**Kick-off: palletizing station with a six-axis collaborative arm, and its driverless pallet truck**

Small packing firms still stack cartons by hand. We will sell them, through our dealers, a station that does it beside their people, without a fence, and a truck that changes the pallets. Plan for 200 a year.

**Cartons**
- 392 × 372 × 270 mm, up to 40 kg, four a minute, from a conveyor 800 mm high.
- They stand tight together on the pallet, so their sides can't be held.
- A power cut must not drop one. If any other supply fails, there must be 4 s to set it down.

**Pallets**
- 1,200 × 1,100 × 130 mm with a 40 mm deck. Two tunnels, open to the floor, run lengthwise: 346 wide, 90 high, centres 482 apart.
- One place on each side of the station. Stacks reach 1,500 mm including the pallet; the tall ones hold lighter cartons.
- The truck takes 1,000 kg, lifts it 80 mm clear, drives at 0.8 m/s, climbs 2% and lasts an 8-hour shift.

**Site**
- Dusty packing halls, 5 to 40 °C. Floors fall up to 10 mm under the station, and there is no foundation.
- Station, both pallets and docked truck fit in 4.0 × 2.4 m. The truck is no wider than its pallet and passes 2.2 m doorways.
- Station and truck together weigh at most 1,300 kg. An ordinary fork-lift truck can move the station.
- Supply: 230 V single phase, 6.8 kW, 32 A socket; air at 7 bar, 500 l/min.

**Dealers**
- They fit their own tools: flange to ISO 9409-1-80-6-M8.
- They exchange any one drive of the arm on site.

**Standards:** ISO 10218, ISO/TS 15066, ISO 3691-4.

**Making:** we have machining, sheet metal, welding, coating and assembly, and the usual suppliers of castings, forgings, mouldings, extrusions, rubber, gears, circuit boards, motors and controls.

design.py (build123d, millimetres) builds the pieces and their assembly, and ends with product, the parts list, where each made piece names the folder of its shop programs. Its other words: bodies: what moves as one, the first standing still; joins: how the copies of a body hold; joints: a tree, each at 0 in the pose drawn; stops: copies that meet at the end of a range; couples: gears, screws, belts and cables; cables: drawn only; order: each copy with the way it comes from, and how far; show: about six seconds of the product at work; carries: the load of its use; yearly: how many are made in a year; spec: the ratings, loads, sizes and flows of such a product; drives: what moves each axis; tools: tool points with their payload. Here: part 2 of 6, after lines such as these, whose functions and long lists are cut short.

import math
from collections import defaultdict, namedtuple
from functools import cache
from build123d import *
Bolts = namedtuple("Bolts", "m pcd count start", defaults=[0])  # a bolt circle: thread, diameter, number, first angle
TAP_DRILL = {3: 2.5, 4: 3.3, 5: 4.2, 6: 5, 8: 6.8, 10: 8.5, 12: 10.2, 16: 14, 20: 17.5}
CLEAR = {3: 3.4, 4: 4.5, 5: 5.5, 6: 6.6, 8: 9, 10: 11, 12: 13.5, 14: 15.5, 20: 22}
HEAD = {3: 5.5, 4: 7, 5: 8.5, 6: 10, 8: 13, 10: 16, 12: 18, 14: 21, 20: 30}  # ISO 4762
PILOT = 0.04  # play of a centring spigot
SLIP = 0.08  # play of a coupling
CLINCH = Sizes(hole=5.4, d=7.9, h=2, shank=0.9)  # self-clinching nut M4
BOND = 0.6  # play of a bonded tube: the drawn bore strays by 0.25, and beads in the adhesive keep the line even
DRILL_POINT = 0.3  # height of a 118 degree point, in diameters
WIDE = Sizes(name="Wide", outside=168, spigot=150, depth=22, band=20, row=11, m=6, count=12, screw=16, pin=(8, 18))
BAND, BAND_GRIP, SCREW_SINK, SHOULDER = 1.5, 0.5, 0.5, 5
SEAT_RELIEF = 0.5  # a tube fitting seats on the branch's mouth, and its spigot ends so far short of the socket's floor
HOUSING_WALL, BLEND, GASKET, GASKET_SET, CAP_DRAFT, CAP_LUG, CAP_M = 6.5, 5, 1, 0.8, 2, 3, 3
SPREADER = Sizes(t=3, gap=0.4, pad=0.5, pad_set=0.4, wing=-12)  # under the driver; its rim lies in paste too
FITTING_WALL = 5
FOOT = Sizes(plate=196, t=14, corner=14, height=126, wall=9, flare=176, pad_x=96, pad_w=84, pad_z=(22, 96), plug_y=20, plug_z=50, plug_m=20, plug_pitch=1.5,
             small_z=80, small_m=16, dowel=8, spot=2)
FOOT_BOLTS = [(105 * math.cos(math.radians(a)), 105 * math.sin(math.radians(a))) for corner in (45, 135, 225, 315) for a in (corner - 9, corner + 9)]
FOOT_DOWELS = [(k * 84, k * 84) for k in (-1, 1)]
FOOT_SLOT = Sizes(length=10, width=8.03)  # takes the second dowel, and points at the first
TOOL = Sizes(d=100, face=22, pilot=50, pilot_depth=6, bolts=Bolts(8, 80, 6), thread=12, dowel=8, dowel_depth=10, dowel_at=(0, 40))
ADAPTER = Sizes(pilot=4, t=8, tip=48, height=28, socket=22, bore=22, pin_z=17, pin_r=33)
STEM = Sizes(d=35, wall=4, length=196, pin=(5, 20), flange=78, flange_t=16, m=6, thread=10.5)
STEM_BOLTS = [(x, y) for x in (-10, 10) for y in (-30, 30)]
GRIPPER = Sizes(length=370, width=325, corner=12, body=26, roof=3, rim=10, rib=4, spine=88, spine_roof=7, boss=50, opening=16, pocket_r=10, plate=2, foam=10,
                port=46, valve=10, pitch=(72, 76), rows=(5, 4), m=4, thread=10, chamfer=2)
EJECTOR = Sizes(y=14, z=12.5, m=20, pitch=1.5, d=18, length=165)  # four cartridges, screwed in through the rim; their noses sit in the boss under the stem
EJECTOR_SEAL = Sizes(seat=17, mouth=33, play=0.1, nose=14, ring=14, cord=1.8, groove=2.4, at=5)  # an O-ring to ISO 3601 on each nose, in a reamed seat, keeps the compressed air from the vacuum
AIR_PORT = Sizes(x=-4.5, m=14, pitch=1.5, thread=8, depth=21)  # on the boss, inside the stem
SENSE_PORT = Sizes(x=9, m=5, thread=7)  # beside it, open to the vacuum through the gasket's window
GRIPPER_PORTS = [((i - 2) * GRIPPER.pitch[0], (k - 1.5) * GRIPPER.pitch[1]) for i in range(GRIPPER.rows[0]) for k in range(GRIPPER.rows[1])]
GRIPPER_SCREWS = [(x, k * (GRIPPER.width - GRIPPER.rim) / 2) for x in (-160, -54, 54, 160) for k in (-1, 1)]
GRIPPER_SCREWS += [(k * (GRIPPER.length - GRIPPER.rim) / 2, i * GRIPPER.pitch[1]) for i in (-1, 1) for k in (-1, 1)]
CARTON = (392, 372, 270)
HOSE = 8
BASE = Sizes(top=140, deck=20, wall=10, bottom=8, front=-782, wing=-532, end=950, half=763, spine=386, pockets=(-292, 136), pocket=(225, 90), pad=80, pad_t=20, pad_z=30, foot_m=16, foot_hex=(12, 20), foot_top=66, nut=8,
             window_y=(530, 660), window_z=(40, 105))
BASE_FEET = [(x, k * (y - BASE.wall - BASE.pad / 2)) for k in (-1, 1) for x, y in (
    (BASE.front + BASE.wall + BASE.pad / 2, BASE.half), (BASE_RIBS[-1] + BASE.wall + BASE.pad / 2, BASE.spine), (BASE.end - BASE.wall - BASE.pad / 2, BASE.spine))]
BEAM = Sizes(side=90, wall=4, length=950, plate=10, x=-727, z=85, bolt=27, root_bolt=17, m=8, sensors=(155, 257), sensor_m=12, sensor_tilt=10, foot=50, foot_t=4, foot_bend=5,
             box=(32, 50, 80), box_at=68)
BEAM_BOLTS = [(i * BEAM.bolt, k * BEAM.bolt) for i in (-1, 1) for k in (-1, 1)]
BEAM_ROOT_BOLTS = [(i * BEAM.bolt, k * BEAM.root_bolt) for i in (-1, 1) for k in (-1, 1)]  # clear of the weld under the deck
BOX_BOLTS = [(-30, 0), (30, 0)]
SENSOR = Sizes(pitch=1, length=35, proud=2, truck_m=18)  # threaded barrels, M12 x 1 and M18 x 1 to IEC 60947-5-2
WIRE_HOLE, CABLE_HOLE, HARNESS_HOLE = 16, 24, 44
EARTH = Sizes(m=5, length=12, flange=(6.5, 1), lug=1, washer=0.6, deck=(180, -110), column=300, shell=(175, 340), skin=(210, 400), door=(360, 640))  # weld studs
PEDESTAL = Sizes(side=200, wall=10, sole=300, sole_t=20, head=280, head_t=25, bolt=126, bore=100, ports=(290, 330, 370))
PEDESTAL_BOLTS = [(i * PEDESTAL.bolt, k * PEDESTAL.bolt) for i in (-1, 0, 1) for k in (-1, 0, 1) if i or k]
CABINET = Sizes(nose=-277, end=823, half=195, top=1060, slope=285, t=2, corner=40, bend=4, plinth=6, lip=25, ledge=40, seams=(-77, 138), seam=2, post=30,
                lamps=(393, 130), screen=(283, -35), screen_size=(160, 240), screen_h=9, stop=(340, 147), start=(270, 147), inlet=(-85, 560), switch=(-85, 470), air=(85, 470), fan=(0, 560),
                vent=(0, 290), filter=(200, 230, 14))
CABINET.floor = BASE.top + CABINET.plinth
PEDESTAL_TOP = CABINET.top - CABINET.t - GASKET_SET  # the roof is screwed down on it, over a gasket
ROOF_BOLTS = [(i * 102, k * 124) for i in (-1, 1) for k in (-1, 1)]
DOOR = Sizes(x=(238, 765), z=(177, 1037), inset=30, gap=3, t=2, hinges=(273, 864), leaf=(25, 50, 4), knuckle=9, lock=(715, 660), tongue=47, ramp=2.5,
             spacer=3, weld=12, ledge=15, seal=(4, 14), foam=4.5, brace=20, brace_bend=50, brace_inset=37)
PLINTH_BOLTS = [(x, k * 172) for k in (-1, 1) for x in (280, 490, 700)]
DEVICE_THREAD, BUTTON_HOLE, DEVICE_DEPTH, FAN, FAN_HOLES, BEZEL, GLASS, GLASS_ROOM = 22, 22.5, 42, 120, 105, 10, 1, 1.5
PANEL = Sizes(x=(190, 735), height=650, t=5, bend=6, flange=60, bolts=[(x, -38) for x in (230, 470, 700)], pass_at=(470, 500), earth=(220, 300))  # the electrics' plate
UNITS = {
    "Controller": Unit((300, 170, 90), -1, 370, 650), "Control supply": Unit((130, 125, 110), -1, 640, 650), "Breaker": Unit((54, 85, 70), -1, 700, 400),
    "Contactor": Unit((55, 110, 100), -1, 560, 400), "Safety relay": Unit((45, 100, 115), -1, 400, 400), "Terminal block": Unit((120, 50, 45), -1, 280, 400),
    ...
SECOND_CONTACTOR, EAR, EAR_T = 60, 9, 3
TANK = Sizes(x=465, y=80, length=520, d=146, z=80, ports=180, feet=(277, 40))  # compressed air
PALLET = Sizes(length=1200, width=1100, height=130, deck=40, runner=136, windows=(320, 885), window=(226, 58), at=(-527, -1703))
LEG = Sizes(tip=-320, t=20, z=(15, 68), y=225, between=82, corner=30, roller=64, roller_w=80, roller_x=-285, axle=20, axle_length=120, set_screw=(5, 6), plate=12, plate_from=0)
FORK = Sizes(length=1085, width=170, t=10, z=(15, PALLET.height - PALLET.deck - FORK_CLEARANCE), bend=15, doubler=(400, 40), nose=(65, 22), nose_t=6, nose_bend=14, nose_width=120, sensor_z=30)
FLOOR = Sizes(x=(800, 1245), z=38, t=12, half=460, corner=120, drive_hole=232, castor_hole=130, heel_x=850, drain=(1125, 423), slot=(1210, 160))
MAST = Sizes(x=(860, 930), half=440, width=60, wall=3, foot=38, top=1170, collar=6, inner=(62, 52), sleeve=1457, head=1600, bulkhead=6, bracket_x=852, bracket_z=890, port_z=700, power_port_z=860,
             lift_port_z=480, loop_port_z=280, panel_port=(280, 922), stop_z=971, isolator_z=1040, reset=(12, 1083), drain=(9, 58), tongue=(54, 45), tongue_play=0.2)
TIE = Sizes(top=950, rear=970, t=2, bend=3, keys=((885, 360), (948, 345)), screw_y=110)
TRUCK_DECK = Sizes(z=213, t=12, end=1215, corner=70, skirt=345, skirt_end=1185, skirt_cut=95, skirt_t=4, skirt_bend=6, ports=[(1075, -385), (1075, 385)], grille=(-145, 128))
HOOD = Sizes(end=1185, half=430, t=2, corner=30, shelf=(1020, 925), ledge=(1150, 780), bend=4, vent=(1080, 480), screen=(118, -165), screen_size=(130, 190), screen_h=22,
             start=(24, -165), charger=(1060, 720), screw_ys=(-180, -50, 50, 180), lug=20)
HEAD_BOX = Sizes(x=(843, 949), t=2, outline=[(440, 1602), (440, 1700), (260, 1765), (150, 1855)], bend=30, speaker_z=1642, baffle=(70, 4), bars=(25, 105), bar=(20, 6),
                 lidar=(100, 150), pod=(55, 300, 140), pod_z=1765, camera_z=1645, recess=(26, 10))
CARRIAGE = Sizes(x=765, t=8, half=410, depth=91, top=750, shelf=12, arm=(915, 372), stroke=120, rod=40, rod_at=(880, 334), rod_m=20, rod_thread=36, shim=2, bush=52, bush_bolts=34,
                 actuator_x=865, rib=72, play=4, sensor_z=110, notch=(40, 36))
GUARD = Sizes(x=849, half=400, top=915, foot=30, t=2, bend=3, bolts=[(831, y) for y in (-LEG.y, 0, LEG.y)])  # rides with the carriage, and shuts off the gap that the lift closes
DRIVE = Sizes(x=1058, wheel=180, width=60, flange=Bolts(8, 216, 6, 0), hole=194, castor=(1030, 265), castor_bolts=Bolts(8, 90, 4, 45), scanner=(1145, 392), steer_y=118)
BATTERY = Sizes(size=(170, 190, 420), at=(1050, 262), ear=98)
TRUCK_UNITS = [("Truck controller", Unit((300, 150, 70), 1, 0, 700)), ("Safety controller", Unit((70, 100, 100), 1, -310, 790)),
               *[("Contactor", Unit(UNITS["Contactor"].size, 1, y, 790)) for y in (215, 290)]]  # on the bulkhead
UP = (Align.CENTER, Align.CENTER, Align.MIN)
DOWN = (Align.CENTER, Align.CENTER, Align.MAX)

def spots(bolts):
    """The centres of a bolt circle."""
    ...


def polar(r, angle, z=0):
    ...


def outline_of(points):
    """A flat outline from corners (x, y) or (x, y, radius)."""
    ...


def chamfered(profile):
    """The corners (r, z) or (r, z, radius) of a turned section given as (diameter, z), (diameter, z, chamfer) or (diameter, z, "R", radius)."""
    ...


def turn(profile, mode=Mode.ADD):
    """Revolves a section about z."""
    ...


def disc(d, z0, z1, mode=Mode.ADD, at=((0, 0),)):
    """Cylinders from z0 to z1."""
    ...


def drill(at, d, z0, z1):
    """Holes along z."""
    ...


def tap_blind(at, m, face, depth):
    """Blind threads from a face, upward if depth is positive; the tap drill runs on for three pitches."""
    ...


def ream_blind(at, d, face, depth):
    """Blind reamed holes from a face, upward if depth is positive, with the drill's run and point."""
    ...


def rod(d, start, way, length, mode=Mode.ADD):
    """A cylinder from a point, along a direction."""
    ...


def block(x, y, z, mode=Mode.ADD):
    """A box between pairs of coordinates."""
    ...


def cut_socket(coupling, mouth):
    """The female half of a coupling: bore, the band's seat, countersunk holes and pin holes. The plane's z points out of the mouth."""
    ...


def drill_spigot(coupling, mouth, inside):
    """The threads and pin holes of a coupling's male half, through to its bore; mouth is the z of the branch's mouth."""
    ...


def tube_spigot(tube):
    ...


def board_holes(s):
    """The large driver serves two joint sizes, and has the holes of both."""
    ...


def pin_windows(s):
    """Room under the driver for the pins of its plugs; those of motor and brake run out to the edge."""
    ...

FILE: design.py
@cache
def make_heat_spreader(s):
    """Bears the driver, and leads its heat to the housing on the side away from the cables."""
    with BuildSketch() as outline:
        Circle(s.rim / 2 - SPREADER.gap)
        split(bisect_by=Plane.YZ.offset(SPREADER.wing), keep=Keep.BOTTOM)
        Circle(s.board / 2)
        Circle(s.encoder / 2 + 1.5, mode=Mode.SUBTRACT)
        Rectangle(22, s.encoder / 2 + 4, align=(Align.CENTER, Align.MIN), mode=Mode.SUBTRACT)  # for the encoder reader
        add(pin_windows(s), mode=Mode.SUBTRACT)
    with BuildPart() as spreader:
        extrude(outline.sketch, SPREADER.t)
        drill(spots(s.post_bolts), CLEAR[3], 0, SPREADER.t)
    return spreader.part


@cache
def make_thermal_pad(s):
    """Insulates the driver from its spreader."""
    with BuildSketch() as outline:
        Circle(s.board / 2)
        Circle(s.board_hole / 2, mode=Mode.SUBTRACT)
        add(pin_windows(s), mode=Mode.SUBTRACT)
    with BuildPart() as pad:
        extrude(outline.sketch, SPREADER.pad)
        drill(board_holes(s), CLEAR[3], 0, SPREADER.pad)
    return pad.part


# ---------------------------------------------------------------- Tubes, fittings and foot


@cache
def make_link_tube(tube):
    with BuildPart() as link:
        disc(tube.d, 0, tube.length)
        disc(tube.d - 2 * tube.wall, 0, tube.length, Mode.SUBTRACT)
        for z in (tube.spigot / 2, tube.length - tube.spigot / 2):
            rod(tube.pin[0], (0, -tube.d, z), (0, 1, 0), 2 * tube.d, Mode.SUBTRACT)
    return link.part


def fitting_profile(end):
    """z = 0 is the mouth of the branch."""
    c, spigot, top = end.coupling, tube_spigot(end.tube), end.collar + end.tube.spigot
    bore = round(spigot) - 2 * FITTING_WALL
    return [(c.spigot - 22, SEAT_RELIEF - c.depth, 0.5), (c.spigot - SLIP, SEAT_RELIEF - c.depth, 0.8), (c.spigot - SLIP, 0), (c.outside, 0, 0.5), (c.outside, 8), (end.taper, end.collar - 8), (end.taper, end.collar, 2),
            (spigot, end.collar), (spigot, top, 1), (min(bore, c.spigot - 22), top, 0.5), *([(bore, end.collar - 10), (c.spigot - 22, 0)] if bore < c.spigot - 22 else [])]


@cache
def make_tube_fitting(end):
    with BuildPart() as fitting:
        turn(fitting_profile(end))
        drill_spigot(end.coupling, 0, end.coupling.spigot - 22)
        rod(end.tube.pin[0], (0, -end.tube.d, end.collar + end.tube.spigot / 2), (0, 1, 0), 2 * end.tube.d, Mode.SUBTRACT)
    return fitting.part


def foot_skin(below=0, above=0):
    """The casting, with stock under the plate and on the mouth. It is drawn upward."""
    f = FOOT
    with BuildPart() as skin:
        with BuildSketch(Plane.XY.offset(-below)):
            RectangleRounded(f.plate + below * 0.07, f.plate + below * 0.07, f.corner + below * 0.035)
        extrude(amount=f.t + below, taper=2)
        turn([(0, f.t), (f.flare + 8, f.t), (f.flare, f.t + 5), (WIDE.outside + 1, f.height - WIDE.band), (WIDE.outside + 1 - (WIDE.band + above) * 0.07, f.height + above), (0, f.height + above)])
        with BuildSketch(Plane.XY.offset(f.t)):
            with Locations((f.pad_x - 25, 0)):
                RectangleRounded(50, f.pad_w, 8)
        extrude(amount=f.pad_z[1] - f.t, taper=2)
    return skin.part


def foot_room():
    f = FOOT
    return [(0, 0), (f.flare - 2 * f.wall, 0), (WIDE.outside - 2 * f.wall, f.height - WIDE.depth - 14), (WIDE.spigot - 2 * SHOULDER, f.height - WIDE.depth - 8), (WIDE.spigot - 2 * SHOULDER, f.height), (0, f.height)]


FOOT_SPOT_FACE = FOOT.pad_x - 4
FOOT_SOCKETS = {FOOT.plug_m: [(k * FOOT.plug_y, FOOT.plug_z) for k in (-1, 1)], FOOT.small_m: [(0, FOOT.small_z)]}  # (y, z) by thread, to EN 60423


@cache
def make_foot():
    f = FOOT
    with BuildPart() as foot:
        add(foot_skin())
        turn(foot_room(), Mode.SUBTRACT)
        cut_socket(WIDE, Plane.XY.offset(f.height))
        drill(FOOT_BOLTS, CLEAR[12], 0, f.t)
        drill(FOOT_BOLTS, 20, f.t - f.spot, f.t + 6)
        drill(FOOT_DOWELS[:1], f.dowel, 0, f.t)
        with BuildSketch():
            with Locations(FOOT_DOWELS[1]):
                SlotOverall(FOOT_SLOT.length, FOOT_SLOT.width, 45)
        extrude(amount=f.t, mode=Mode.SUBTRACT)
        for m, sockets in FOOT_SOCKETS.items():
            for y, z in sockets:
                rod(m, (60, y, z), (1, 0, 0), 40, Mode.SUBTRACT)
                rod(1.5 * m, (FOOT_SPOT_FACE, y, z), (1, 0, 0), 10, Mode.SUBTRACT)
    return foot.part


@cache
def make_foot_connector():
    """A round socket with its plug and boot."""
    with BuildPart() as plug:
        turn([(0, -12), (FOOT.plug_m, -12), (FOOT.plug_m, 0), (28, 0), (28, 5), (24, 5), (24, 9), (31, 9, 1), (31, 26, 1), (25, 26), (25, 48), (18, 56), (18, 66), (21, 66), (21, 76, 1.5), (0, 76)])
    return plug.part


@cache
def make_service_socket():
    """A small round socket under its cap."""
    with BuildPart() as socket:
        turn([(0, -12), (FOOT.small_m, -12), (FOOT.small_m, 0), (22, 0), (22, 4), (18, 4), (18, 7), (23, 7, 1), (23, 24, 1.5), (0, 24)])
    return socket.part


# ---------------------------------------------------------------- Gripper


def adapter_profile():
    """z = 0 lies on the tool flange."""
    a = ADAPTER
    return [(a.bore, a.pilot, 0.5), (TOOL.pilot - PILOT, a.pilot, 0.5), (TOOL.pilot - PILOT, 0), (TOOL.d, 0, 0.5), (TOOL.d, -a.t), (a.tip, -a.height), (STEM.d + BOND / 2, -a.height, 0.5),
            (STEM.d + BOND / 2, a.socket - a.height), (a.bore, a.socket - a.height)]


@cache
def make_adapter():
    a = ADAPTER
    with BuildPart() as adapter:
        turn(adapter_profile())
        drill(spots(TOOL.bolts), CLEAR[TOOL.bolts.m], -a.t, 0)
        drill(spots(TOOL.bolts), HEAD[TOOL.bolts.m] + 1, -a.height, -a.t)
        ream_blind([TOOL.dowel_at], TOOL.dowel + 0.05, 0, -a.t)
        rod(STEM.pin[0], (0, -TOOL.d, -a.pin_z), (0, 1, 0), 2 * TOOL.d, Mode.SUBTRACT)
    return adapter.part


STEM_PIN_Z = STEM.length - ADAPTER.socket + ADAPTER.height - ADAPTER.pin_z


@cache
def make_stem():
    with BuildPart() as stem:
        disc(STEM.d, 0, STEM.length)
        disc(STEM.d - 2 * STEM.wall, 0, STEM.length, Mode.SUBTRACT)
        rod(STEM.pin[0], (0, -STEM.d, STEM_PIN_Z), (0, 1, 0), 2 * STEM.d, Mode.SUBTRACT)
    return stem.part


def stem_flange_profile():
    bore = STEM.d - 2 * STEM.wall
    return [(bore, 0), (STEM.flange, 0, 0.5), (STEM.flange, STEM.flange_t, 1), (STEM.d + 0.2, STEM.flange_t, 0.5), (STEM.d + 0.2, 3), (bore, 3)]


@cache
def make_stem_flange():
    with BuildPart() as flange:
        turn(stem_flange_profile())
        tap_blind(STEM_BOLTS, STEM.m, 0, STEM.thread)
    return flange.part


def gripper_pockets():
    """(x, y, length, width, roof): a shallow spine on each side of the boss joins the deep rooms over the rows of valves."""
    g = GRIPPER
    start, end = g.spine / 2 - g.pocket_r, g.length / 2 - g.rim
    rooms = [(k * (start + end) / 2, (row - 1.5) * g.pitch[1], end - start, g.pitch[1] - g.rib, g.roof) for k in (-1, 1) for row in range(g.rows[1])]
    near, far = g.boss / 2, (g.rows[1] * g.pitch[1] - g.rib) / 2
    return [(0, k * (near + far) / 2, g.spine, far - near, g.spine_roof) for k in (-1, 1)], rooms


@cache
def make_gripper_body():
    """z = 0 is the open underside."""
    g, e, s, (spines, rooms) = GRIPPER, EJECTOR, EJECTOR_SEAL, gripper_pockets()
    core = e.m - e.pitch
    tap_drill = Solid.revolve(Plane.XZ * outline_of(chamfered([(0, g.length / 2), (core, g.length / 2), (core, s.mouth), (0, s.mouth - DRILL_POINT * core)])), 360, Axis.Z)
    with BuildPart() as body:
        with BuildSketch():
            RectangleRounded(g.length, g.width, g.corner)
        extrude(amount=g.body)
        chamfer(body.edges().group_by(Axis.Z)[-1], g.chamfer)
        for x, y, length, width, roof in spines + rooms:
            with BuildSketch():
                with Locations((x, y)):
                    RectangleRounded(length, width, g.pocket_r)
            extrude(amount=g.body - roof, mode=Mode.SUBTRACT)
        for k in (-1, 1):
            drill([(k * g.pitch[0], 0)], g.opening, 0, g.body - g.spine_roof)  # through the middle rib
            rod(s.seat, (-g.length / 2, k * e.y, e.z), (1, 0, 0), g.length, Mode.SUBTRACT)
            for i in (-1, 1):
                add(Plane((0, k * e.y, e.z), z_dir=(i, 0, 0)) * tap_drill, mode=Mode.SUBTRACT)  # its point leads the O-ring into the seat
                rod(e.m, (i * g.length / 2, k * e.y, e.z), (-i, 0, 0), g.rim + g.pocket_r, Mode.SUBTRACT)
        drill([(AIR_PORT.x, 0)], AIR_PORT.m - AIR_PORT.pitch, g.body - AIR_PORT.depth, g.body)
        drill([(AIR_PORT.x, 0)], AIR_PORT.m, g.body - AIR_PORT.thread - 2 * AIR_PORT.pitch, g.body)
        drill([(SENSE_PORT.x, 0)], TAP_DRILL[SENSE_PORT.m], 0, g.body)
        drill([(SENSE_PORT.x, 0)], SENSE_PORT.m, g.body - SENSE_PORT.thread, g.body)
        drill(STEM_BOLTS, CLEAR[STEM.m], 0, g.body)
        tap_blind(GRIPPER_SCREWS, g.m, 0, g.thread)
    return body.part


def gripper_outline(port, screw):
    with BuildSketch() as outline:
        RectangleRounded(GRIPPER.length, GRIPPER.width, GRIPPER.corner)
        with Locations(GRIPPER_PORTS):
            Circle(port / 2, mode=Mode.SUBTRACT)
        if screw:
            with Locations(GRIPPER_SCREWS):
                Circle(screw / 2, mode=Mode.SUBTRACT)
    return outline.sketch


@cache
def make_valve_plate():
    with BuildPart() as plate:
        extrude(gripper_outline(GRIPPER.valve + 0.2, CLEAR[GRIPPER.m]), GRIPPER.plate)
    return plate.part


@cache
def make_gripper_gasket():
    with BuildPart() as gasket:
        extrude(gripper_outline(GRIPPER.valve + 6, CLEAR[GRIPPER.m]), GASKET)
        block((0, GRIPPER.spine / 2 + 6), (-12, 12), (0, GASKET), Mode.SUBTRACT)
    return gasket.part


def foam_outline():
    with BuildSketch() as outline:
        add(gripper_outline(GRIPPER.port, 0))
        with Locations(GRIPPER_SCREWS):  # notches over the screws' heads
            Circle(7.5, mode=Mode.SUBTRACT)
    return outline.sketch


@cache
def make_foam_pad():
    with BuildPart() as pad:
        extrude(foam_outline(), GRIPPER.foam)
    return pad.part


@cache
def make_check_valve():
    """Its ball shuts the port when no carton covers it."""
    with BuildPart() as valve:
        turn([(4, -GRIPPER.plate), (GRIPPER.valve, -GRIPPER.plate), (GRIPPER.valve, 0), (15, 0), (15, 2), (11, 2), (11, 9, 1), (4, 9)])
    return valve.part


@cache
def make_hose_fitting():
    """Swivels, so that the last axis doesn't wind up the hose."""
    p = AIR_PORT
    with BuildPart() as fitting:
        turn([(6, -p.thread), (p.m, -p.thread), (p.m, 0), (17, 0), (17, 20, 1), (HOSE, 20), (HOSE, 5), (6, 5)])
    return fitting.part


@cache
def make_ejector():
    """Compressed air enters at the nose, draws on the windows, and leaves through the silencer in the threaded end, at z = 0."""
    e, s = EJECTOR, EJECTOR_SEAL
    nose, (near, far) = s.seat - s.play, (s.at - e.length + k * s.groove / 2 for k in (1, -1))
    with BuildPart() as ejector:
        turn([(12, 0), (e.m, 0, 0.8), (e.m, -GRIPPER.rim), (e.d, -GRIPPER.rim), (e.d, s.nose - e.length), (nose, s.nose - e.length), (nose, near), (s.ring, near), (s.ring, far), (nose, far),
              (nose, -e.length, 1), (2, -e.length), (2, 25 - e.length), (12, 25 - e.length)])
        for z in (-120, -85, -50):
            rod(9, (-e.d, 0, z), (1, 0, 0), 2 * e.d, Mode.SUBTRACT)
    return ejector.part


@cache
def make_vacuum_sensor():
    with BuildPart() as sensor:
        turn([(0, -5), (SENSE_PORT.m, -5), (SENSE_PORT.m, 0), (8, 0), (8, 22, 1), (0, 22)])
    return sensor.part


@cache
def make_carton():
    with BuildPart() as carton:
        Box(*CARTON, align=DOWN)
        fillet(carton.edges(), 4)
    return carton.part


# ---------------------------------------------------------------- Plate and sheet
# The steel's cut edges are broken with a flap disc before it is welded and coated, and are drawn square

EDGE_BREAK = 0.3


def mirrored(points):
    """Half an outline on +y, completed."""
    return [*points, *[(p[0], -p[1], *p[2:]) for p in points[::-1]]]


def folded(points, t, radius):
    """The section of a bent strip. The points follow one face, the metal lies to their left, and each corner has this inside radius."""
    face, path = [Vector(p) for p in points], list(zip(points, points[1:]))
    lefts = [(Vector(b) - Vector(a)).normalized().rotate(Axis.Z, 90) for a, b in path]
    near, far = [tuple(points[0])], [tuple(face[0] + lefts[0] * t)[:2]]
    for point, a, b in zip(face[1:], lefts, lefts[1:]):
        outside = a.cross(b).Z > 0
        near.append((point.X, point.Y, radius + t * outside))
        far.append((*tuple(point + (a + b) * (t / (1 + a.dot(b))))[:2], radius + t * (not outside)))
    return outline_of([*near, tuple(points[-1]), tuple(face[-1] + lefts[-1] * t)[:2], *far[::-1]])


def box_tube(w, h, wall, length):
    with BuildSketch() as section:
        RectangleRounded(w, h, 2 * wall)
        RectangleRounded(w - 2 * wall, h - 2 * wall, wall, mode=Mode.SUBTRACT)
    return Solid.extrude(section.face(), (0, 0, length))


def slots(plane, centres, length, width, t):
    """Vent slots through a sheet whose outer face is the plane."""
    with BuildSketch() as vents:
        with Locations(centres):
            SlotOverall(length, width)
    return [Solid.extrude(plane * face, -plane.z_dir * t) for face in vents.faces()]


def pierce(plane, at, d, t):
    """Round holes through a sheet whose outer face is the plane."""
    add([plane * Solid.make_cylinder(d / 2, t, Plane((x, y, -t))) for x, y in at], mode=Mode.SUBTRACT)


def square(w, h, centre=(0, 0)):
    return [(centre[0] + i * w / 2, centre[1] + k * h / 2) for i, k in ((-1, -1), (1, -1), (1, 1), (-1, 1))]


def screen_window(plane, size, t):
    """The cut-out and four screw holes of a touch screen."""
    add(Solid.extrude(plane * outline_of([(*p, 3) for p in square(size[0] - 28, size[1] - 28)]), -plane.z_dir * t), mode=Mode.SUBTRACT)
    pierce(plane, square(size[0] - 14, size[1] - 14), CLEAR[4], t)


# ---------------------------------------------------------------- Base, beams and pedestal

WALL_H = BASE.top - BASE.deck - BASE.bottom
TANK_BOLTS = square(2 * TANK.feet[0], 2 * TANK.feet[1], (TANK.x, TANK.y))
DECK_PORT = (-200, 0)
BEAM_FOOT_LINE = [(0, BEAM.z + BEAM.side / 2), (0, 0), (BEAM.foot, 0)]


@cache
def make_deck():
    b = BASE
    with BuildPart() as deck:
        extrude(outline_of(mirrored([(b.front, b.half), (b.wing, b.half), (b.wing, b.spine), (b.end, b.spine)])), b.deck)
        drill(PEDESTAL_BOLTS, 12, 0, b.deck)
        drill(PLINTH_BOLTS + PANEL.bolts + TANK_BOLTS, 8, 0, b.deck)
        drill([DECK_PORT], HARNESS_HOLE, 0, b.deck)
    return deck.part


@cache
def make_side_wall():
    b = BASE
    with BuildPart() as wall:
        block((b.wing, b.end), (0, WALL_H), (0, b.wall))
        for x in b.pockets:
            block((x, x + b.pocket[0]), (0, b.pocket[1] - b.bottom), (0, b.wall), Mode.SUBTRACT)
    return wall.part


@cache
def make_base_wall(length, foot_y=None, cable=False):
    """The notches at the foot let a spanner reach the levelling feet and their lock nuts."""
    b = BASE
    with BuildPart() as wall:
        block((-length / 2, length / 2), (0, WALL_H), (0, b.wall))
        for y in (-foot_y, foot_y) if foot_y else ():
            block((y - b.pad / 2, y + b.pad / 2), (0, b.pad_z - b.bottom), (0, b.wall), Mode.SUBTRACT)
        if cable:
            block((-20, 20), (WALL_H - 20, WALL_H), (0, b.wall), Mode.SUBTRACT)
    return wall.part


@cache
def make_front_wall():
    b = BASE
    with BuildPart() as wall:
        add(make_base_wall(2 * b.half, BASE_FEET[3][1]))
        for k in (-1, 1):  # hand holes for the beams' screws and cables
            block(sorted(k * y for y in b.window_y), [z - b.bottom for z in b.window_z], (0, b.wall), Mode.SUBTRACT)
    return wall.part


@cache
def make_wing_end():
    b, y = BASE, BEAM.z - BASE.bottom
    with BuildPart() as wall:
        block((b.front + b.wall, b.wing - b.wall), (0, WALL_H), (0, b.wall))
        drill([(BEAM.x + u, y + v) for u, v in BEAM_ROOT_BOLTS], CLEAR[BEAM.m], 0, b.wall)
        drill([(BEAM.x, y)], CABLE_HOLE, 0, b.wall)
    return wall.part


@cache
def make_foot_pad():
    with BuildPart() as pad:
        Box(BASE.pad, BASE.pad, BASE.pad_t, align=UP)
        disc(BASE.foot_m, 0, BASE.pad_t, Mode.SUBTRACT)
    return pad.part


@cache
def make_levelling_foot():
    m, (low, high), top = BASE.foot_m, BASE.foot_hex, BASE.foot_top
    with BuildPart() as foot:
        turn([(0, 0), (66, 0), (66, 6), (30, low), (m, low), (m, top, 1), (0, top)])
        with BuildSketch(Plane.XY.offset(low)):
            RegularPolygon(12, 6, major_radius=False)
        extrude(amount=high - low)
    return foot.part


def sensor_aim(k):
    """The pallet sensors look up past the fork tunnel, at the edge of the pallet's deck; k is the beam's side of the station."""
    return polar(1, -k * BEAM.sensor_tilt)


BOX_FACE = Plane((-BEAM.side / 2, 0, BEAM.box_at), (0, 0, 1), (-1, 0, 0))


@cache
def make_beam(k):
    b = BEAM
    with BuildPart() as beam:
        add(box_tube(b.side, b.side, b.wall, b.length))
        for z in b.sensors:
            rod(b.sensor_m, Vector(b.side / 2, 0, z) + sensor_aim(k) * b.wall, -sensor_aim(k), 3 * b.wall, Mode.SUBTRACT)
        pierce(BOX_FACE, [(0, 0)], CABLE_HOLE, b.wall)
        pierce(BOX_FACE, BOX_BOLTS, 4, b.wall)
    return beam.part


@cache
def make_beam_plate(root):
    b = BEAM
    with BuildPart() as plate:
        extrude(outline_of([(*p, 2 * b.wall) for p in square(b.side, b.side)]), b.plate)
        drill(BEAM_ROOT_BOLTS if root else BEAM_BOLTS, b.m, 0, b.plate)
        disc(CABLE_HOLE + 8, 0, b.plate, Mode.SUBTRACT)
    return plate.part


@cache
def make_beam_foot():
    """Closes the beam's end and is anchored to the floor."""
    b = BEAM
    with BuildPart() as foot:
        extrude(Plane.YZ * folded(BEAM_FOOT_LINE, b.foot_t, b.foot_bend), b.side / 2, both=True)
        fillet(foot.edges().filter_by(Axis.Z).group_by(Axis.Y)[-1] + foot.edges().filter_by(Axis.Y).group_by(Axis.Z)[-1], 8)
        pierce(Plane((0, 0, b.z), (1, 0, 0), (0, -1, 0)), BEAM_BOLTS, CLEAR[b.m], b.foot_t)
        drill([(0, b.foot - 17)], CLEAR[10], 0, b.foot_t)
    return foot.part


@cache
def make_sensor(m):
    with BuildPart() as sensor:
        turn([(0, -SENSOR.length), (m, -SENSOR.length, 0.5), (m, SENSOR.proud, 0.5), (0, SENSOR.proud)])
    return sensor.part


@cache
def make_sensor_box():
    """Both sensors of a beam plug into its back."""
    depth, height, length = BEAM.box
    with BuildPart() as box:
        extrude(outline_of([(*p, 6) for p in square(length, height)]), depth)
        chamfer(box.edges().group_by(Axis.Z)[-1], 3)
        drill(BOX_BOLTS, CLEAR[4], 0, 4)
        drill(BOX_BOLTS, HEAD[4] + 1, 4, depth)
    return box.part


COLUMN_Z = BASE.top + PEDESTAL.sole_t
COLUMN = PEDESTAL_TOP - PEDESTAL.head_t - COLUMN_Z


@cache
def make_column():
    p = PEDESTAL
    with BuildPart() as column:
        add(box_tube(p.side, p.side, p.wall, COLUMN))
        for z in p.ports:
            rod(CABLE_HOLE, (0, 0, z), (1, 0, 0), p.side, Mode.SUBTRACT)
    return column.part


@cache
def make_pedestal_sole():
    p = PEDESTAL
    with BuildPart() as sole:
        extrude(outline_of([(*c, 15) for c in square(p.sole, p.sole)]), p.sole_t)
        drill(PEDESTAL_BOLTS, CLEAR[12], 0, p.sole_t)
        disc(p.bore, 0, p.sole_t, Mode.SUBTRACT)
    return sole.part


@cache
def make_pedestal_head():
    p = PEDESTAL
    with BuildPart() as head:
        extrude(outline_of([(*c, 15) for c in square(p.head, p.head)]), p.head_t)
        drill(FOOT_BOLTS, 12, 0, p.head_t)
        drill(FOOT_DOWELS, FOOT.dowel, 0, p.head_t)
        disc(p.bore, 0, p.head_t, Mode.SUBTRACT)
        tap_blind(ROOF_BOLTS, 6, p.head_t, -12)
    return head.part


def foot_opening():
    return outline_of([(*p, FOOT.corner + 1) for p in square(FOOT.plate + 2, FOOT.plate + 2)])


@cache
def make_roof_gasket():
    with BuildPart() as gasket:
        extrude(outline_of([(*c, 15) for c in square(PEDESTAL.head, PEDESTAL.head)]), GASKET)
        extrude(foot_opening(), GASKET, mode=Mode.SUBTRACT)
        drill(ROOF_BOLTS, CLEAR[6], 0, GASKET)
    return gasket.part


# ---------------------------------------------------------------- Cabinet

ROOF_LINE = [(CABINET.end, CABINET.floor), (CABINET.end, CABINET.top - CABINET.slope), (CABINET.end - CABINET.slope, CABINET.top), (CABINET.nose, CABINET.top)]
CONSOLE = Plane((CABINET.end - CABINET.slope, 0, CABINET.top), (1, 0, -1), (1, 0, 1))  # x runs down the slope
NOSE_FACE = Plane((CABINET.nose, 0, 0), (0, -1, 0), (-1, 0, 0))
END_FACE = Plane((CABINET.end, 0, 0), (0, 1, 0), (1, 0, 0))
NOSE_LINE = mirrored([(CABINET.seams[0] - CABINET.seam / 2, CABINET.half), (CABINET.nose, CABINET.half)])
PANEL_LINE = [(-PANEL.flange, BASE.top), (PANEL.t / 2, BASE.top), (PANEL.t / 2, BASE.top + PANEL.height)]
INLET_BOLTS = square(60, 60)
FILTER_BOLTS = square(*(side - 16 for side in CABINET.filter[:2]))


def at(plane, point):
    """The plane, moved to a point in it."""
    return Plane(plane.from_local_coords((*point, 0)), plane.x_dir, plane.z_dir)


@cache
def make_plinth():
    c = CABINET
    with BuildPart() as plinth:
        extrude(outline_of(mirrored([(c.nose - c.lip, c.half + c.lip, 50), (c.end + c.lip, c.half + c.lip, 50)])), c.plinth)
        extrude(outline_of(mirrored([(c.nose + c.ledge, c.half - c.ledge, 10), (c.end - c.ledge, c.half - c.ledge, 10)])), c.plinth, mode=Mode.SUBTRACT)
        drill(PLINTH_BOLTS, CLEAR[8], 0, c.plinth)
    return plinth.part


@cache
def make_nose_skin():
    c = CABINET
    with BuildPart() as skin:
        extrude(Plane.XY.offset(c.floor) * folded(NOSE_LINE, c.t, c.corner - c.t), c.top - c.t - c.floor)
        inlet, vent = (at(NOSE_FACE, (-y, z)) for y, z in (c.inlet, c.vent))
        pierce(inlet, [(0, 0)], 52, c.t)
        pierce(inlet, INLET_BOLTS, CLINCH.hole, c.t)
        pierce(NOSE_FACE, [(-y, z) for y, z in (c.switch, c.air)], BUTTON_HOLE, c.t)
        add(slots(vent, [(0, 14 * k) for k in range(-6, 7)], 160, 6, c.t), mode=Mode.SUBTRACT)  # cooling air comes in through a filter
        pierce(vent, FILTER_BOLTS, CLEAR[4], c.t)
    return skin.part


@cache
def make_middle_skin():
    c = CABINET
    with BuildPart() as skin:
        block((c.seams[0] + c.seam / 2, c.seams[1] - c.seam / 2), (c.floor, c.top - c.t), (0, c.t))
    return skin.part


def door_corners(gap):
    """So far inside the doorway, from the lower corner on the hinges' side."""
    (x0, x1), (z0, z1) = DOOR.x, DOOR.z
    slope = CABINET.end - CABINET.slope + CABINET.top - (DOOR.inset + gap) * math.sqrt(2)
    return [(x0 + gap, z0 + gap), (x1 - gap, z0 + gap), (x1 - gap, slope - x1 + gap), (slope - z1 + gap, z1 - gap), (x0 + gap, z1 - gap)]


def door_outline(gap):
    return outline_of([(*p, max(6 - gap, 2)) for p in door_corners(gap)])


HINGE_X = DOOR.x[0] + DOOR.gap / 2
HINGE_SCREWS = [(18, -14), (18, 14)]


@cache
def make_side_skin():
    c = CABINET
    x, end, top, cut = c.seams[1] + c.seam / 2, c.end - c.t, c.top - c.t, c.slope - c.t * (2 - math.sqrt(2))
    with BuildPart() as skin:
        extrude(outline_of([(x, c.floor), (end, c.floor), (end, top - cut, c.bend), (end - cut, top, c.bend), (x, top)]), c.t)
        extrude(door_outline(0), c.t, mode=Mode.SUBTRACT)
        drill([(HINGE_X - u, z + v) for z in DOOR.hinges for u, v in HINGE_SCREWS], CLINCH.hole, 0, c.t)
    return skin.part


@cache
def make_roof():
    """Roof, console and end wall in one sheet."""
    c = CABINET
    with BuildPart() as roof:
        extrude(Plane.XZ * folded(ROOF_LINE, c.t, c.bend), c.half, both=True)
        fillet(roof.edges().filter_by(Axis.Z).group_by(Axis.X)[0], c.corner)
        extrude(Plane.XY.offset(c.top) * foot_opening(), -c.t, mode=Mode.SUBTRACT)
        drill(ROOF_BOLTS, CLEAR[6], c.top - c.t, c.top)
        drill([(c.lamps[0], k * c.lamps[1]) for k in (-1, 1)], BUTTON_HOLE, c.top - c.t, c.top)
        screen_window(at(CONSOLE, c.screen), c.screen_size, c.t)
        pierce(CONSOLE, [c.stop, c.start], BUTTON_HOLE, c.t)
        pierce(at(END_FACE, c.fan), square(FAN_HOLES, FAN_HOLES), CLEAR[4], c.t)
        add(slots(at(END_FACE, c.fan), [(0, 11 * k) for k in range(-4, 5)], 84, 7, c.t), mode=Mode.SUBTRACT)
    return roof.part


@cache
def make_cabinet_post():
    with BuildPart() as post:
        add(box_tube(CABINET.post, CABINET.post, CABINET.t, CABINET.top - CABINET.t - CABINET.floor))
    return post.part


@cache
def make_door():
    with BuildPart() as door:
        extrude(door_outline(DOOR.gap), DOOR.t)
        drill([(HINGE_X + u, z + v) for z in DOOR.hinges for u, v in HINGE_SCREWS], CLINCH.hole, 0, DOOR.t)
        drill([DOOR.lock], BUTTON_HOLE, 0, DOOR.t)
    return door.part


def doorway_ring(outside, inside, t):
    with BuildPart() as ring:
        extrude(door_outline(outside), t)
        extrude(door_outline(inside), t, mode=Mode.SUBTRACT)
    return ring.part


@cache
def make_door_spacer():
    return doorway_ring(-DOOR.weld, 0, DOOR.spacer)


@cache
def make_door_frame():
    """The ledge all round the doorway that the door's gasket shuts on"""
    return doorway_ring(-DOOR.weld, DOOR.ledge, CABINET.t)


@cache
def make_door_gasket():
    return doorway_ring(*DOOR.seal, DOOR.foam)


def brace_line():
    """The outer edge of the brace, which passes inside the lock."""
    first, _, (x, z), *top = door_corners(DOOR.brace_inset)
    upright_x = DOOR.lock[0] - DOOR.tongue - DOOR.gap
    return [(upright_x, first[1]), (upright_x, z + x - upright_x), *top, first]


@cache
def make_door_brace():
    """Square tube, welded to the door's back to keep it flat on its gasket"""
    with BuildPart() as brace:
        extrude(folded(brace_line(), DOOR.brace, DOOR.brace_bend), DOOR.brace)
        offset(amount=-DOOR.t, openings=brace.faces().group_by(Axis.Y)[0], kind=Kind.INTERSECTION)
    return brace.part


@cache
def make_hinge_leaf(side):
    """A leaf of a surface hinge whose pin runs along y; side -1 has the pin and the outer knuckles."""
    (w, h, t), d = DOOR.leaf, DOOR.knuckle
    with BuildPart() as leaf:
        block(sorted((side * (d / 2 + 0.3), side * w)), (-h / 2, h / 2), (0, t))
        for y0, y1 in [(-h / 6 + 0.05, h / 6 - 0.05)] if side > 0 else [(-h / 2, -h / 6), (h / 6, h / 2)]:
            block(sorted((0, side * d)), (y0, y1), (0, t))
            rod(d, (0, y0, d / 2 + 0.5), (0, 1, 0), y1 - y0)
        rod(4 + 0.06 * (side > 0), (0, -h / 2, d / 2 + 0.5), (0, 1, 0), h, Mode.SUBTRACT if side > 0 else Mode.ADD)
        drill([(side * u, v) for u, v in HINGE_SCREWS], CLEAR[4], 0, t)
    return leaf.part


@cache
def make_lock_body():
    with BuildPart() as body:
        turn([(12.1, 5), (28, 5, 2), (28, 0), (DEVICE_THREAD, 0), (DEVICE_THREAD, -16), (12.1, -16)])
    return body.part


@cache
def make_lock_insert():
    """Turned by the key; its square drives the tongue."""
    with BuildPart() as insert:
        turn([(0, 7), (16, 7), (16, 5), (12, 5), (12, -16), (0, -16)])
        block((-4, 4), (-4, 4), (-19.8, -16))
        block((-1, 1), (-5, 5), (4, 7), Mode.SUBTRACT)
        disc(5, -20, -8, Mode.SUBTRACT)
    return insert.part


@cache
def make_lock_tongue():
    t, reach = 2 * CABINET.t + DOOR.spacer, DOOR.tongue
    with BuildPart() as tongue:
        extrude(Plane.XZ * outline_of([(-9, -16), (16, -16), (26, -t - 2), (reach - 13, -t - 2), (reach - 11, -t), (reach, -t), (reach, -t - 6), (28, -t - 6), (18, -20), (-9, -20)]), 9, both=True)
        block((-4, 4), (-4, 4), (-20, -16), Mode.SUBTRACT)
        for k in (-1, 1):  # ramps, which draw the door onto its gasket
            extrude(Plane.YZ.offset(reach) * outline_of([(2 * k, -t), (9 * k, -t), (9 * k, -t - DOOR.ramp)]), 13, both=True, mode=Mode.SUBTRACT)
    return tongue.part


def ears(size):
    return [(0, k * (size[1] / 2 + EAR)) for k in (-1, 1)]


def unit_places():
    """Each unit on the electrics' plate, with the second contactor."""
    return [*UNITS.items(), ("Contactor", UNITS["Contactor"]._replace(x=UNITS["Contactor"].x + SECOND_CONTACTOR))]


@cache
def make_panel():
    p = PANEL
    face = Plane((0, -p.t / 2, 0), (1, 0, 0), (0, -1, 0))
    with BuildPart() as panel:
        extrude(Plane.YZ.offset(p.x[0]) * folded(PANEL_LINE, p.t, p.bend), p.x[1] - p.x[0])
        pierce(face, [(u.x, u.z + v) for _, u in unit_places() for _, v in ears(u.size)] + [p.earth], 5, p.t)
        pierce(face, [p.pass_at], HARNESS_HOLE, p.t)
        drill(p.bolts, CLEAR[8], BASE.top, BASE.top + p.t)
    return panel.part


@cache
def make_unit(size):
    """A cased electric unit: two ears, grooves in its face and a step for the terminals."""
    w, h, d = size
    with BuildPart() as unit:
        Box(w, h, d, align=UP)
        fillet(unit.edges().filter_by(Axis.Z), 3)
        block((-10, 10), (-h / 2 - 2 * EAR, h / 2 + 2 * EAR), (0, EAR_T))
        drill(ears(size), CLEAR[5], 0, EAR_T)
        with Locations((0, 0, d)):
            with GridLocations(14, 0, max(round(w / 14) - 2, 2), 1):
                Box(6, 0.5 * h, 3, align=DOWN, mode=Mode.SUBTRACT)
        block((-w / 2, w / 2), (h / 2 - 10, h / 2), (0.7 * d, d), Mode.SUBTRACT)
    return unit.part


@cache
def make_grommet(hole):
    with BuildPart() as grommet:
        turn([(hole - 4, 2, 0.5), (hole + 6, 2, 1), (hole + 6, 0), (hole + 0.6, 0), (hole + 0.6, -11, 0.8), (hole - 4, -11, 0.5)])
    return grommet.part


@cache
def make_earth_stud():
    e = EARTH
    with BuildPart() as stud:
        turn([(0, 0), (e.flange[0], 0), e.flange, (e.m, e.flange[1]), (e.m, e.length, 0.5), (0, e.length)])
    return stud.part


@cache
def make_cable_lug():
    """A crimped ring terminal; its barrel points along x."""
    with BuildPart() as lug:
        disc(10, 0, EARTH.lug)
        block((0, 9), (-2.5, 2.5), (0, EARTH.lug))
        rod(5, (7, 0, 2.5), (1, 0, 0), 9)
        disc(5.3, 0, EARTH.lug, Mode.SUBTRACT)
    return lug.part


@cache
def make_toothed_washer():
    with BuildPart() as washer:
        disc(10, 0, EARTH.washer)
        disc(5.3, 0, EARTH.washer, Mode.SUBTRACT)
    return washer.part


@cache
def make_air_tank():
    t = TANK
    with BuildPart() as tank:
        rod(t.d, (-t.length / 2, 0, t.z), (1, 0, 0), t.length)
        fillet(tank.edges().filter_by(GeomType.CIRCLE), 40)
        disc(20, t.z, t.z + t.d / 2 + 12, at=[(-t.ports, 0), (t.ports, 0)])
        for k in (-1, 1):
            block(sorted((k * t.ports, k * (t.feet[0] + 12))), (-t.feet[1] - 12, t.feet[1] + 12), (0, 5))
            block(sorted((k * t.ports, k * (t.ports + 5))), (-t.feet[1], t.feet[1]), (0, t.z))
        drill(square(2 * t.feet[0], 2 * t.feet[1]), CLEAR[8], 0, 5)
    return tank.part


@cache
def make_inlet_filter():
    """A frame whose grid holds the mat against the slots; the mat isn't drawn"""
    w, h, depth = CABINET.filter
    with BuildPart() as cassette:
        extrude(outline_of([(*p, 6) for p in square(w, h)]), -depth)
        with GridLocations(42, 49, 4, 4):
            Box(39, 46, depth, align=DOWN, mode=Mode.SUBTRACT)
        Box(w - 35, h - 37, depth - 3, align=DOWN, mode=Mode.SUBTRACT)
        drill(FILTER_BOLTS, 4, -10, 0)
    return cassette.part


@cache
def make_fan():
    with BuildPart() as fan:
        extrude(outline_of([(*p, 6) for p in square(FAN, FAN)]), -38)
        disc(FAN - 6, -38, 0, Mode.SUBTRACT)
        disc(46, -38, -3)
        with Locations((0, 0, -35)):
            with PolarLocations(39, 4, 45):
                Box(40, 5, 3, align=DOWN)
        with Locations((0, 0, -17)):
            with PolarLocations(37, 7):
                Box(34, 24, 1.5, rotation=(40, 0, 0))
        drill(square(FAN_HOLES, FAN_HOLES), 4, -12, 0)
    return fan.part


@cache
def make_screen(size, height):
    w, h = size
    with BuildPart() as screen:
        extrude(outline_of([(*p, 5) for p in square(w, h)]), height)
        block((15 - w / 2, w / 2 - 15), (15 - h / 2, h / 2 - 15), (-30, 0))
        block((BEZEL - w / 2, w / 2 - BEZEL), (BEZEL - h / 2, h / 2 - BEZEL), (height - GLASS, height), Mode.SUBTRACT)
        drill(square(w - 14, h - 14), 4, 0, 7.5)
    return screen.part


@cache
def make_screen_glass(size):
    with BuildPart() as glass:
        Box(*(side - 2 * (BEZEL + GLASS_ROOM) for side in size), GLASS, align=UP)
    return glass.part

@cache
def make_panel_device(front):
    """A device for a hole of 22.5, with its terminals behind the sheet; front is its turned outline."""
    with BuildPart() as device:
        turn([*front, (DEVICE_THREAD, 0), (DEVICE_THREAD, -15), (19, -15), (19, -DEVICE_DEPTH), (0, -DEVICE_DEPTH)])
    return device.part


@cache
def make_panel_nut():
    with BuildPart() as nut:
        with BuildSketch():
            RegularPolygon(13.5, 6, major_radius=False)
            Circle(DEVICE_THREAD / 2, mode=Mode.SUBTRACT)
        extrude(amount=-5)
    return nut.part


STOP_BUTTON = ((0, 34), (28, 33), (40, 27), (40, 20), (24, 18), (24, 10), (30, 10), (30, 0))
PUSH_BUTTON = ((0, 9), (21, 9), (21, 11), (29, 11, 1.5), (29, 0))
MAIN_SWITCH = ((0, 30), (30, 30, 3), (34, 10), (52, 10, 2), (52, 0))
KEY_SWITCH = ((0, 22), (10, 22, 1), (10, 14), (21, 14), (21, 11), (29, 11, 1.5), (29, 0))
ISOLATOR = ((0, 52), (46, 52, 4), (50, 14), (64, 14, 2), (64, 0))
CHARGING_SOCKET = ((0, 10), (32, 10, 2), (32, 0))
AIR_INLET = ((0, 28), (12, 28, 1), (12, 8), (27, 8, 1), (27, 0))  # plug for a coupler to ISO 6150 B
LAMP_BASE = ((0, 14), (44, 14), (44, 0))


@cache
def make_lamp_dome():
    with BuildPart() as dome:
        disc(42, 0, 36)
        fillet(dome.edges().sort_by(Axis.Z)[-1], 18)
    return dome.part


@cache
def make_inlet():
    """IEC 60309, 32 A."""
    with BuildPart() as inlet:
        extrude(outline_of([(*p, 6) for p in square(76, 76)]), 5)
        turn([(0, -22), (50, -22), (50, 5), (57, 5), (57, 51, 1), (50, 51), (50, 12), (0, 12)])
        disc(6, 12, 48, at=spots(Bolts(6, 25, 3, 30)))
        drill(INLET_BOLTS, CLEAR[4], 0, 5)
    return inlet.part


@cache
def make_pallet():
    p = PALLET
    with BuildPart() as pallet:
        block((0, p.length), (0, p.width), (0, p.height))
        for y in (p.runner, (p.width + p.runner) / 2):
            block((0, p.length), (y, y + (p.width - 3 * p.runner) / 2), (0, p.height - p.deck), Mode.SUBTRACT)
        for x in p.windows:
            block((x - p.window[0] / 2, x + p.window[0] / 2), (0, p.width), (p.height - p.deck - p.window[1], p.height - p.deck), Mode.SUBTRACT)
    return pallet.part


# ---------------------------------------------------------------- Pallet truck: chassis and mast

FLOOR_TOP, DECK_TOP = FLOOR.z + FLOOR.t, TRUCK_DECK.z + TRUCK_DECK.t
BULKHEAD_X, INSIDE_MAST = MAST.x[1] - MAST.bulkhead, MAST.half - MAST.width
MAST_AT = [(sum(MAST.x) / 2, k * (MAST.half - MAST.width / 2)) for k in (-1, 1)]
TONGUE_BOLTS = [(k * 20, -25) for k in (-1, 1)]  # under the post's top
LEG_YS = [k * LEG.y + side * (LEG.between + LEG.t) / 2 for k in (-1, 1) for side in (-1, 1)]
ROD_AT = [(CARRIAGE.rod_at[0], k * CARRIAGE.rod_at[1]) for k in (-1, 1)]
CASTOR_AT = [(DRIVE.castor[0], k * DRIVE.castor[1]) for k in (-1, 1)]
SCANNER_AT = [(DRIVE.scanner[0], k * DRIVE.scanner[1]) for k in (-1, 1)]
BATTERY_AT = [(BATTERY.at[0], k * BATTERY.at[1]) for k in (-1, 1)]
ACTUATOR_BOLTS = square(76, 100)
SCANNER_BOLTS = [(-25, 0), (25, 0)]
BATTERY_BOLTS = [(k * BATTERY.ear, 0) for k in (-1, 1)]
MAST_SECTION = MAST.x[1] - MAST.x[0], MAST.width
MAST_TUBES = {"lower": (MAST_SECTION, MAST.top - MAST.foot), "upper": (MAST.inner, MAST.sleeve - MAST.top - MAST.collar), "sleeve": (MAST_SECTION, MAST.head - MAST.sleeve - MAST.collar)}
SKIRT_LINE = mirrored([(MAST.x[1], TRUCK_DECK.skirt), (TRUCK_DECK.skirt_end - TRUCK_DECK.skirt_cut, TRUCK_DECK.skirt), (TRUCK_DECK.skirt_end, TRUCK_DECK.skirt - TRUCK_DECK.skirt_cut)])[::-1]
NOSE_FALL = math.atan2(FORK.nose[1], FORK.nose[0])
FORK_NOSE_LINE = [(-FORK.nose_t * math.sin(NOSE_FALL) - x, z) for x, z in ((0, FORK.z[1]), (FORK.nose[0], FORK.z[1] - FORK.nose[1]), (FORK.nose[0], FORK.z[0]))]
TIE_LINE = [(TIE.rear, HOOD.shelf[1]), (TIE.rear, TIE.top), (MAST.bracket_x, TIE.top), (MAST.bracket_x, MAST.bracket_z + FLOOR.t)]
GUARD_LINE = [(GUARD.x - GUARD.foot, CARRIAGE.top), (GUARD.x, CARRIAGE.top), (GUARD.x, GUARD.top)]
TIE_BOLTS = [(MAST.x[1] + HOOD.lug, k * TIE.screw_y) for k in (-1, 1)]
BULKHEAD_PORTS = [(CABLE_HOLE, (0, MAST.lift_port_z)), (WIRE_HOLE, MAST.panel_port), *[(WIRE_HOLE, (k * LEG.y, MAST.loop_port_z)) for k in (-1, 1)]]
TRUCK_UNIT_BOLTS = [(u.x, u.z + v) for _, u in TRUCK_UNITS for _, v in ears(u.size)]
FORK_LINE = [(FORK.width / 2, FORK.z[0]), (FORK.width / 2, FORK.z[1]), (-FORK.width / 2, FORK.z[1]), (-FORK.width / 2, FORK.z[0])]


def around(centres, pattern):
    return [(x + u, y + v) for x, y in centres for u, v in pattern]


@cache
def make_leg():
    """An L: the upright takes the load's moment from the guide rods' bracket"""
    (z0, z1), x = LEG.z, MAST.x[0]
    with BuildPart() as leg:
        extrude(outline_of([(LEG.tip, z0, 20), (BULKHEAD_X, z0), (BULKHEAD_X, MAST.bracket_z), (x, MAST.bracket_z), (x, z1, LEG.corner), (LEG.tip, z1, 20)]), LEG.t)
        drill([(LEG.roller_x, LEG.roller / 2)], LEG.axle, 0, LEG.t)
        rod(LEG.set_screw[0], (LEG.roller_x, z0, LEG.t / 2), (0, 1, 0), LEG.roller / 2 - z0, Mode.SUBTRACT)
    return leg.part


@cache
def make_leg_plate():
    """Two of them close each pair of legs to a box"""
    with BuildPart() as plate:
        block((LEG.plate_from, BULKHEAD_X), (-LEG.between / 2, LEG.between / 2), (0, LEG.plate))
    return plate.part


@cache
def make_roller():
    with BuildPart() as roller:
        turn([(LEG.axle + 0.06, 0), (LEG.roller, 0, 3), (LEG.roller, LEG.roller_w, 3), (LEG.axle + 0.06, LEG.roller_w)])
    return roller.part


@cache
def make_truck_floor():
    f = FLOOR
    with BuildPart() as floor:
        extrude(outline_of(mirrored([(f.x[0], INSIDE_MAST), (MAST.x[1], INSIDE_MAST), (MAST.x[1], f.half), (f.x[1], f.half, f.corner)])), f.t)
        for y in LEG_YS:
            block((f.x[0], BULKHEAD_X), (y - LEG.t / 2 - 0.1, y + LEG.t / 2 + 0.1), (0, f.t), Mode.SUBTRACT)
        for k in (-1, 1):
            block((f.x[0], f.heel_x), [k * LEG.y + side * (FORK.width / 2 + CARRIAGE.play) for side in (-1, 1)], (0, f.t), Mode.SUBTRACT)
            drill([(f.drain[0], k * f.drain[1])], f.t, 0, f.t)
        add(slots(Plane((f.slot[0], 0, f.t), (0, 1, 0), (0, 0, 1)), [(0, 0)], f.slot[1], f.t, f.t), mode=Mode.SUBTRACT)
        drill([(DRIVE.x, 0)], f.drive_hole, 0, f.t)
        drill(CASTOR_AT, f.castor_hole, 0, f.t)
        drill(ROD_AT, CLEAR[CARRIAGE.rod_m], 0, f.t)
        drill(around([(CARRIAGE.actuator_x, 0)], ACTUATOR_BOLTS), 8, 0, f.t)
    return floor.part


@cache
def make_bulkhead():
    with BuildPart() as wall:
        block((-INSIDE_MAST, INSIDE_MAST), (FLOOR_TOP, TIE.top - TIE.t), (0, MAST.bulkhead))
        drill(TRUCK_UNIT_BOLTS, 5, 0, MAST.bulkhead)
        for hole, place in BULKHEAD_PORTS:
            drill([place], hole, 0, MAST.bulkhead)
    return wall.part


@cache
def make_mast_tube(kind):
    """The white post, the grey one on it, and the white sleeve under the head."""
    section, length = MAST_TUBES[kind]
    with BuildPart() as tube:
        add(box_tube(*section, MAST.wall, length))
    return tube.part


def post_back(z):
    return Plane((MAST_SECTION[0] / 2, 0, z - MAST.foot), (0, 1, 0), (1, 0, 0))


def post_side(k, x, z):
    return Plane((x, k * MAST.width / 2, z - MAST.foot), (1, 0, 0), (0, k, 0))


def post_fittings(k):
    """The cable ports and the switches of the white post on side k."""
    ports, switches = [post_back(MAST.port_z)], {"Stop button": post_back(MAST.stop_z)}
    if k > 0:
        ports.append(post_back(MAST.power_port_z))
        switches |= {"Battery isolator": post_back(MAST.isolator_z), "Start button": post_side(-k, *MAST.reset)}
    return ports, switches


def post_holes(k):
    ports, switches = post_fittings(k)
    return [*[(CABLE_HOLE, plane) for plane in ports], *[(BUTTON_HOLE, plane) for plane in switches.values()], (CLEAR[6], post_side(k, *MAST.drain)),
            *[(CLEAR[6], post_side(-k, x, MAST.top + z)) for x, z in TONGUE_BOLTS]]


@cache
def make_mast_post(k):
    with BuildPart() as post:
        add(make_mast_tube("lower"))
        for d, plane in post_holes(k):
            pierce(plane, [(0, 0)], d, MAST.wall)
    return post.part


@cache
def make_mast_tongue():
    """Two of them under each red collar plug the upper mast into the white post"""
    width, length = MAST.tongue
    with BuildPart() as tongue:
        extrude(outline_of([(-width / 2, -length, 6), (width / 2, -length, 6), (width / 2, 0), (-width / 2, 0)]), MAST.collar)
        drill(TONGUE_BOLTS, 6, 0, MAST.collar)
    return tongue.part


def mast_bore(x=0, y=0):
    """As wide as the grey post's bore, so that no edge stands in the cables' way."""
    return outline_of([(*p, MAST.wall) for p in square(*(side - 2 * MAST.wall for side in MAST.inner), (x, y))])


@cache
def make_mast_collar():
    with BuildPart() as collar:
        extrude(outline_of([(*p, 8) for p in square(MAST.x[1] - MAST.x[0] + 2, MAST.width + 2)]), MAST.collar)
        extrude(mast_bore(), MAST.collar, mode=Mode.SUBTRACT)
    return collar.part


@cache
def make_rod_bracket():
    with BuildPart() as bracket:
        block((MAST.bracket_x, BULKHEAD_X), (-INSIDE_MAST, INSIDE_MAST), (0, FLOOR.t))
        drill(ROD_AT, CLEAR[CARRIAGE.rod_m], 0, FLOOR.t)
    return bracket.part


@cache
def make_mast_tie():
    """Covers the guide rods' heads between the posts, and holds the hood's edge down."""
    with BuildPart() as tie:
        extrude(Plane.XZ * folded(TIE_LINE, TIE.t, TIE.bend), INSIDE_MAST - 1, both=True)
        drill(TIE.keys, BUTTON_HOLE, TIE.top - TIE.t, TIE.top)
        drill(TIE_BOLTS, CLEAR[5], TIE.top - TIE.t, TIE.top)
    return tie.part


def round_grille(rings):
    return [(0, 0), *[p for k in range(1, rings + 1) for p in spots(Bolts(0, 20 * k, 6 * k))]]


@cache
def make_skirt():
    d = TRUCK_DECK
    with BuildPart() as skirt:
        extrude(folded(SKIRT_LINE, d.skirt_t, d.skirt_bend), d.z - FLOOR_TOP)
        pierce(Plane((d.skirt_end, d.grille[0], d.grille[1] - FLOOR_TOP), (0, 1, 0), (1, 0, 0)), round_grille(5), 5, d.skirt_t)
    return skirt.part


@cache
def make_truck_deck():
    d = TRUCK_DECK
    with BuildPart() as deck:
        extrude(outline_of(mirrored([(MAST.x[1], MAST.half), (d.end, MAST.half, d.corner)])), d.t)
        drill([(DRIVE.x, 0)], DRIVE.hole, 0, d.t)
        drill(around([(DRIVE.x, 0)], spots(DRIVE.flange)) + around(CASTOR_AT, spots(DRIVE.castor_bolts)) + around(BATTERY_AT, BATTERY_BOLTS), 8, 0, d.t)
        drill(around(SCANNER_AT, SCANNER_BOLTS), CLEAR[6], 0, d.t)
        drill(d.ports, WIRE_HOLE, 0, d.t)
    return deck.part


@cache
def make_hood_lug():
    with BuildPart() as lug:
        extrude(outline_of([(-15, 0), (15, 0), (15, 35, 6), (-15, 35, 6)]), MAST.bulkhead)
        drill([(0, HOOD.lug)], 5, 0, MAST.bulkhead)
    return lug.part


# ---------------------------------------------------------------- Pallet truck: hood and head

HOOD_LINE = [(HOOD.end, HOOD.ledge[1]), HOOD.ledge, HOOD.shelf, (MAST.x[1], HOOD.shelf[1])]
HOOD_WALL_LINE = mirrored([(MAST.x[1], -HOOD.half), (HOOD.end, -HOOD.half)])
HOOD_FALL = Vector(HOOD.ledge[0] - HOOD.shelf[0], 0, HOOD.ledge[1] - HOOD.shelf[1])
HOOD_SLOPE = Plane((HOOD.shelf[0], 0, HOOD.shelf[1]), HOOD_FALL, HOOD_FALL.cross(Vector(0, 1, 0)))
CHARGER = Plane((HOOD.charger[0], HOOD.half, HOOD.charger[1]), (1, 0, 0), (0, 1, 0))
HEAD_LINE = [*HEAD_BOX.outline, *[(-y, z) for y, z in HEAD_BOX.outline[::-1]]]
HEAD_MID = sum(HEAD_BOX.x) / 2
LIDAR_BOLTS = square(HEAD_BOX.lidar[0] - 30, HEAD_BOX.lidar[1] - 24)
LIDAR_FEET = [(-24, 0), (24, 0)]
POD_BOLTS = [(k * 110, HEAD_BOX.pod_z) for k in (-1, 1)]
CAMERA_BOLTS = [(k * 62, HEAD_BOX.camera_z) for k in (-1, 1)]
HOOD_BOLTS = [(y, DECK_TOP + HOOD.lug) for y in HOOD.screw_ys]
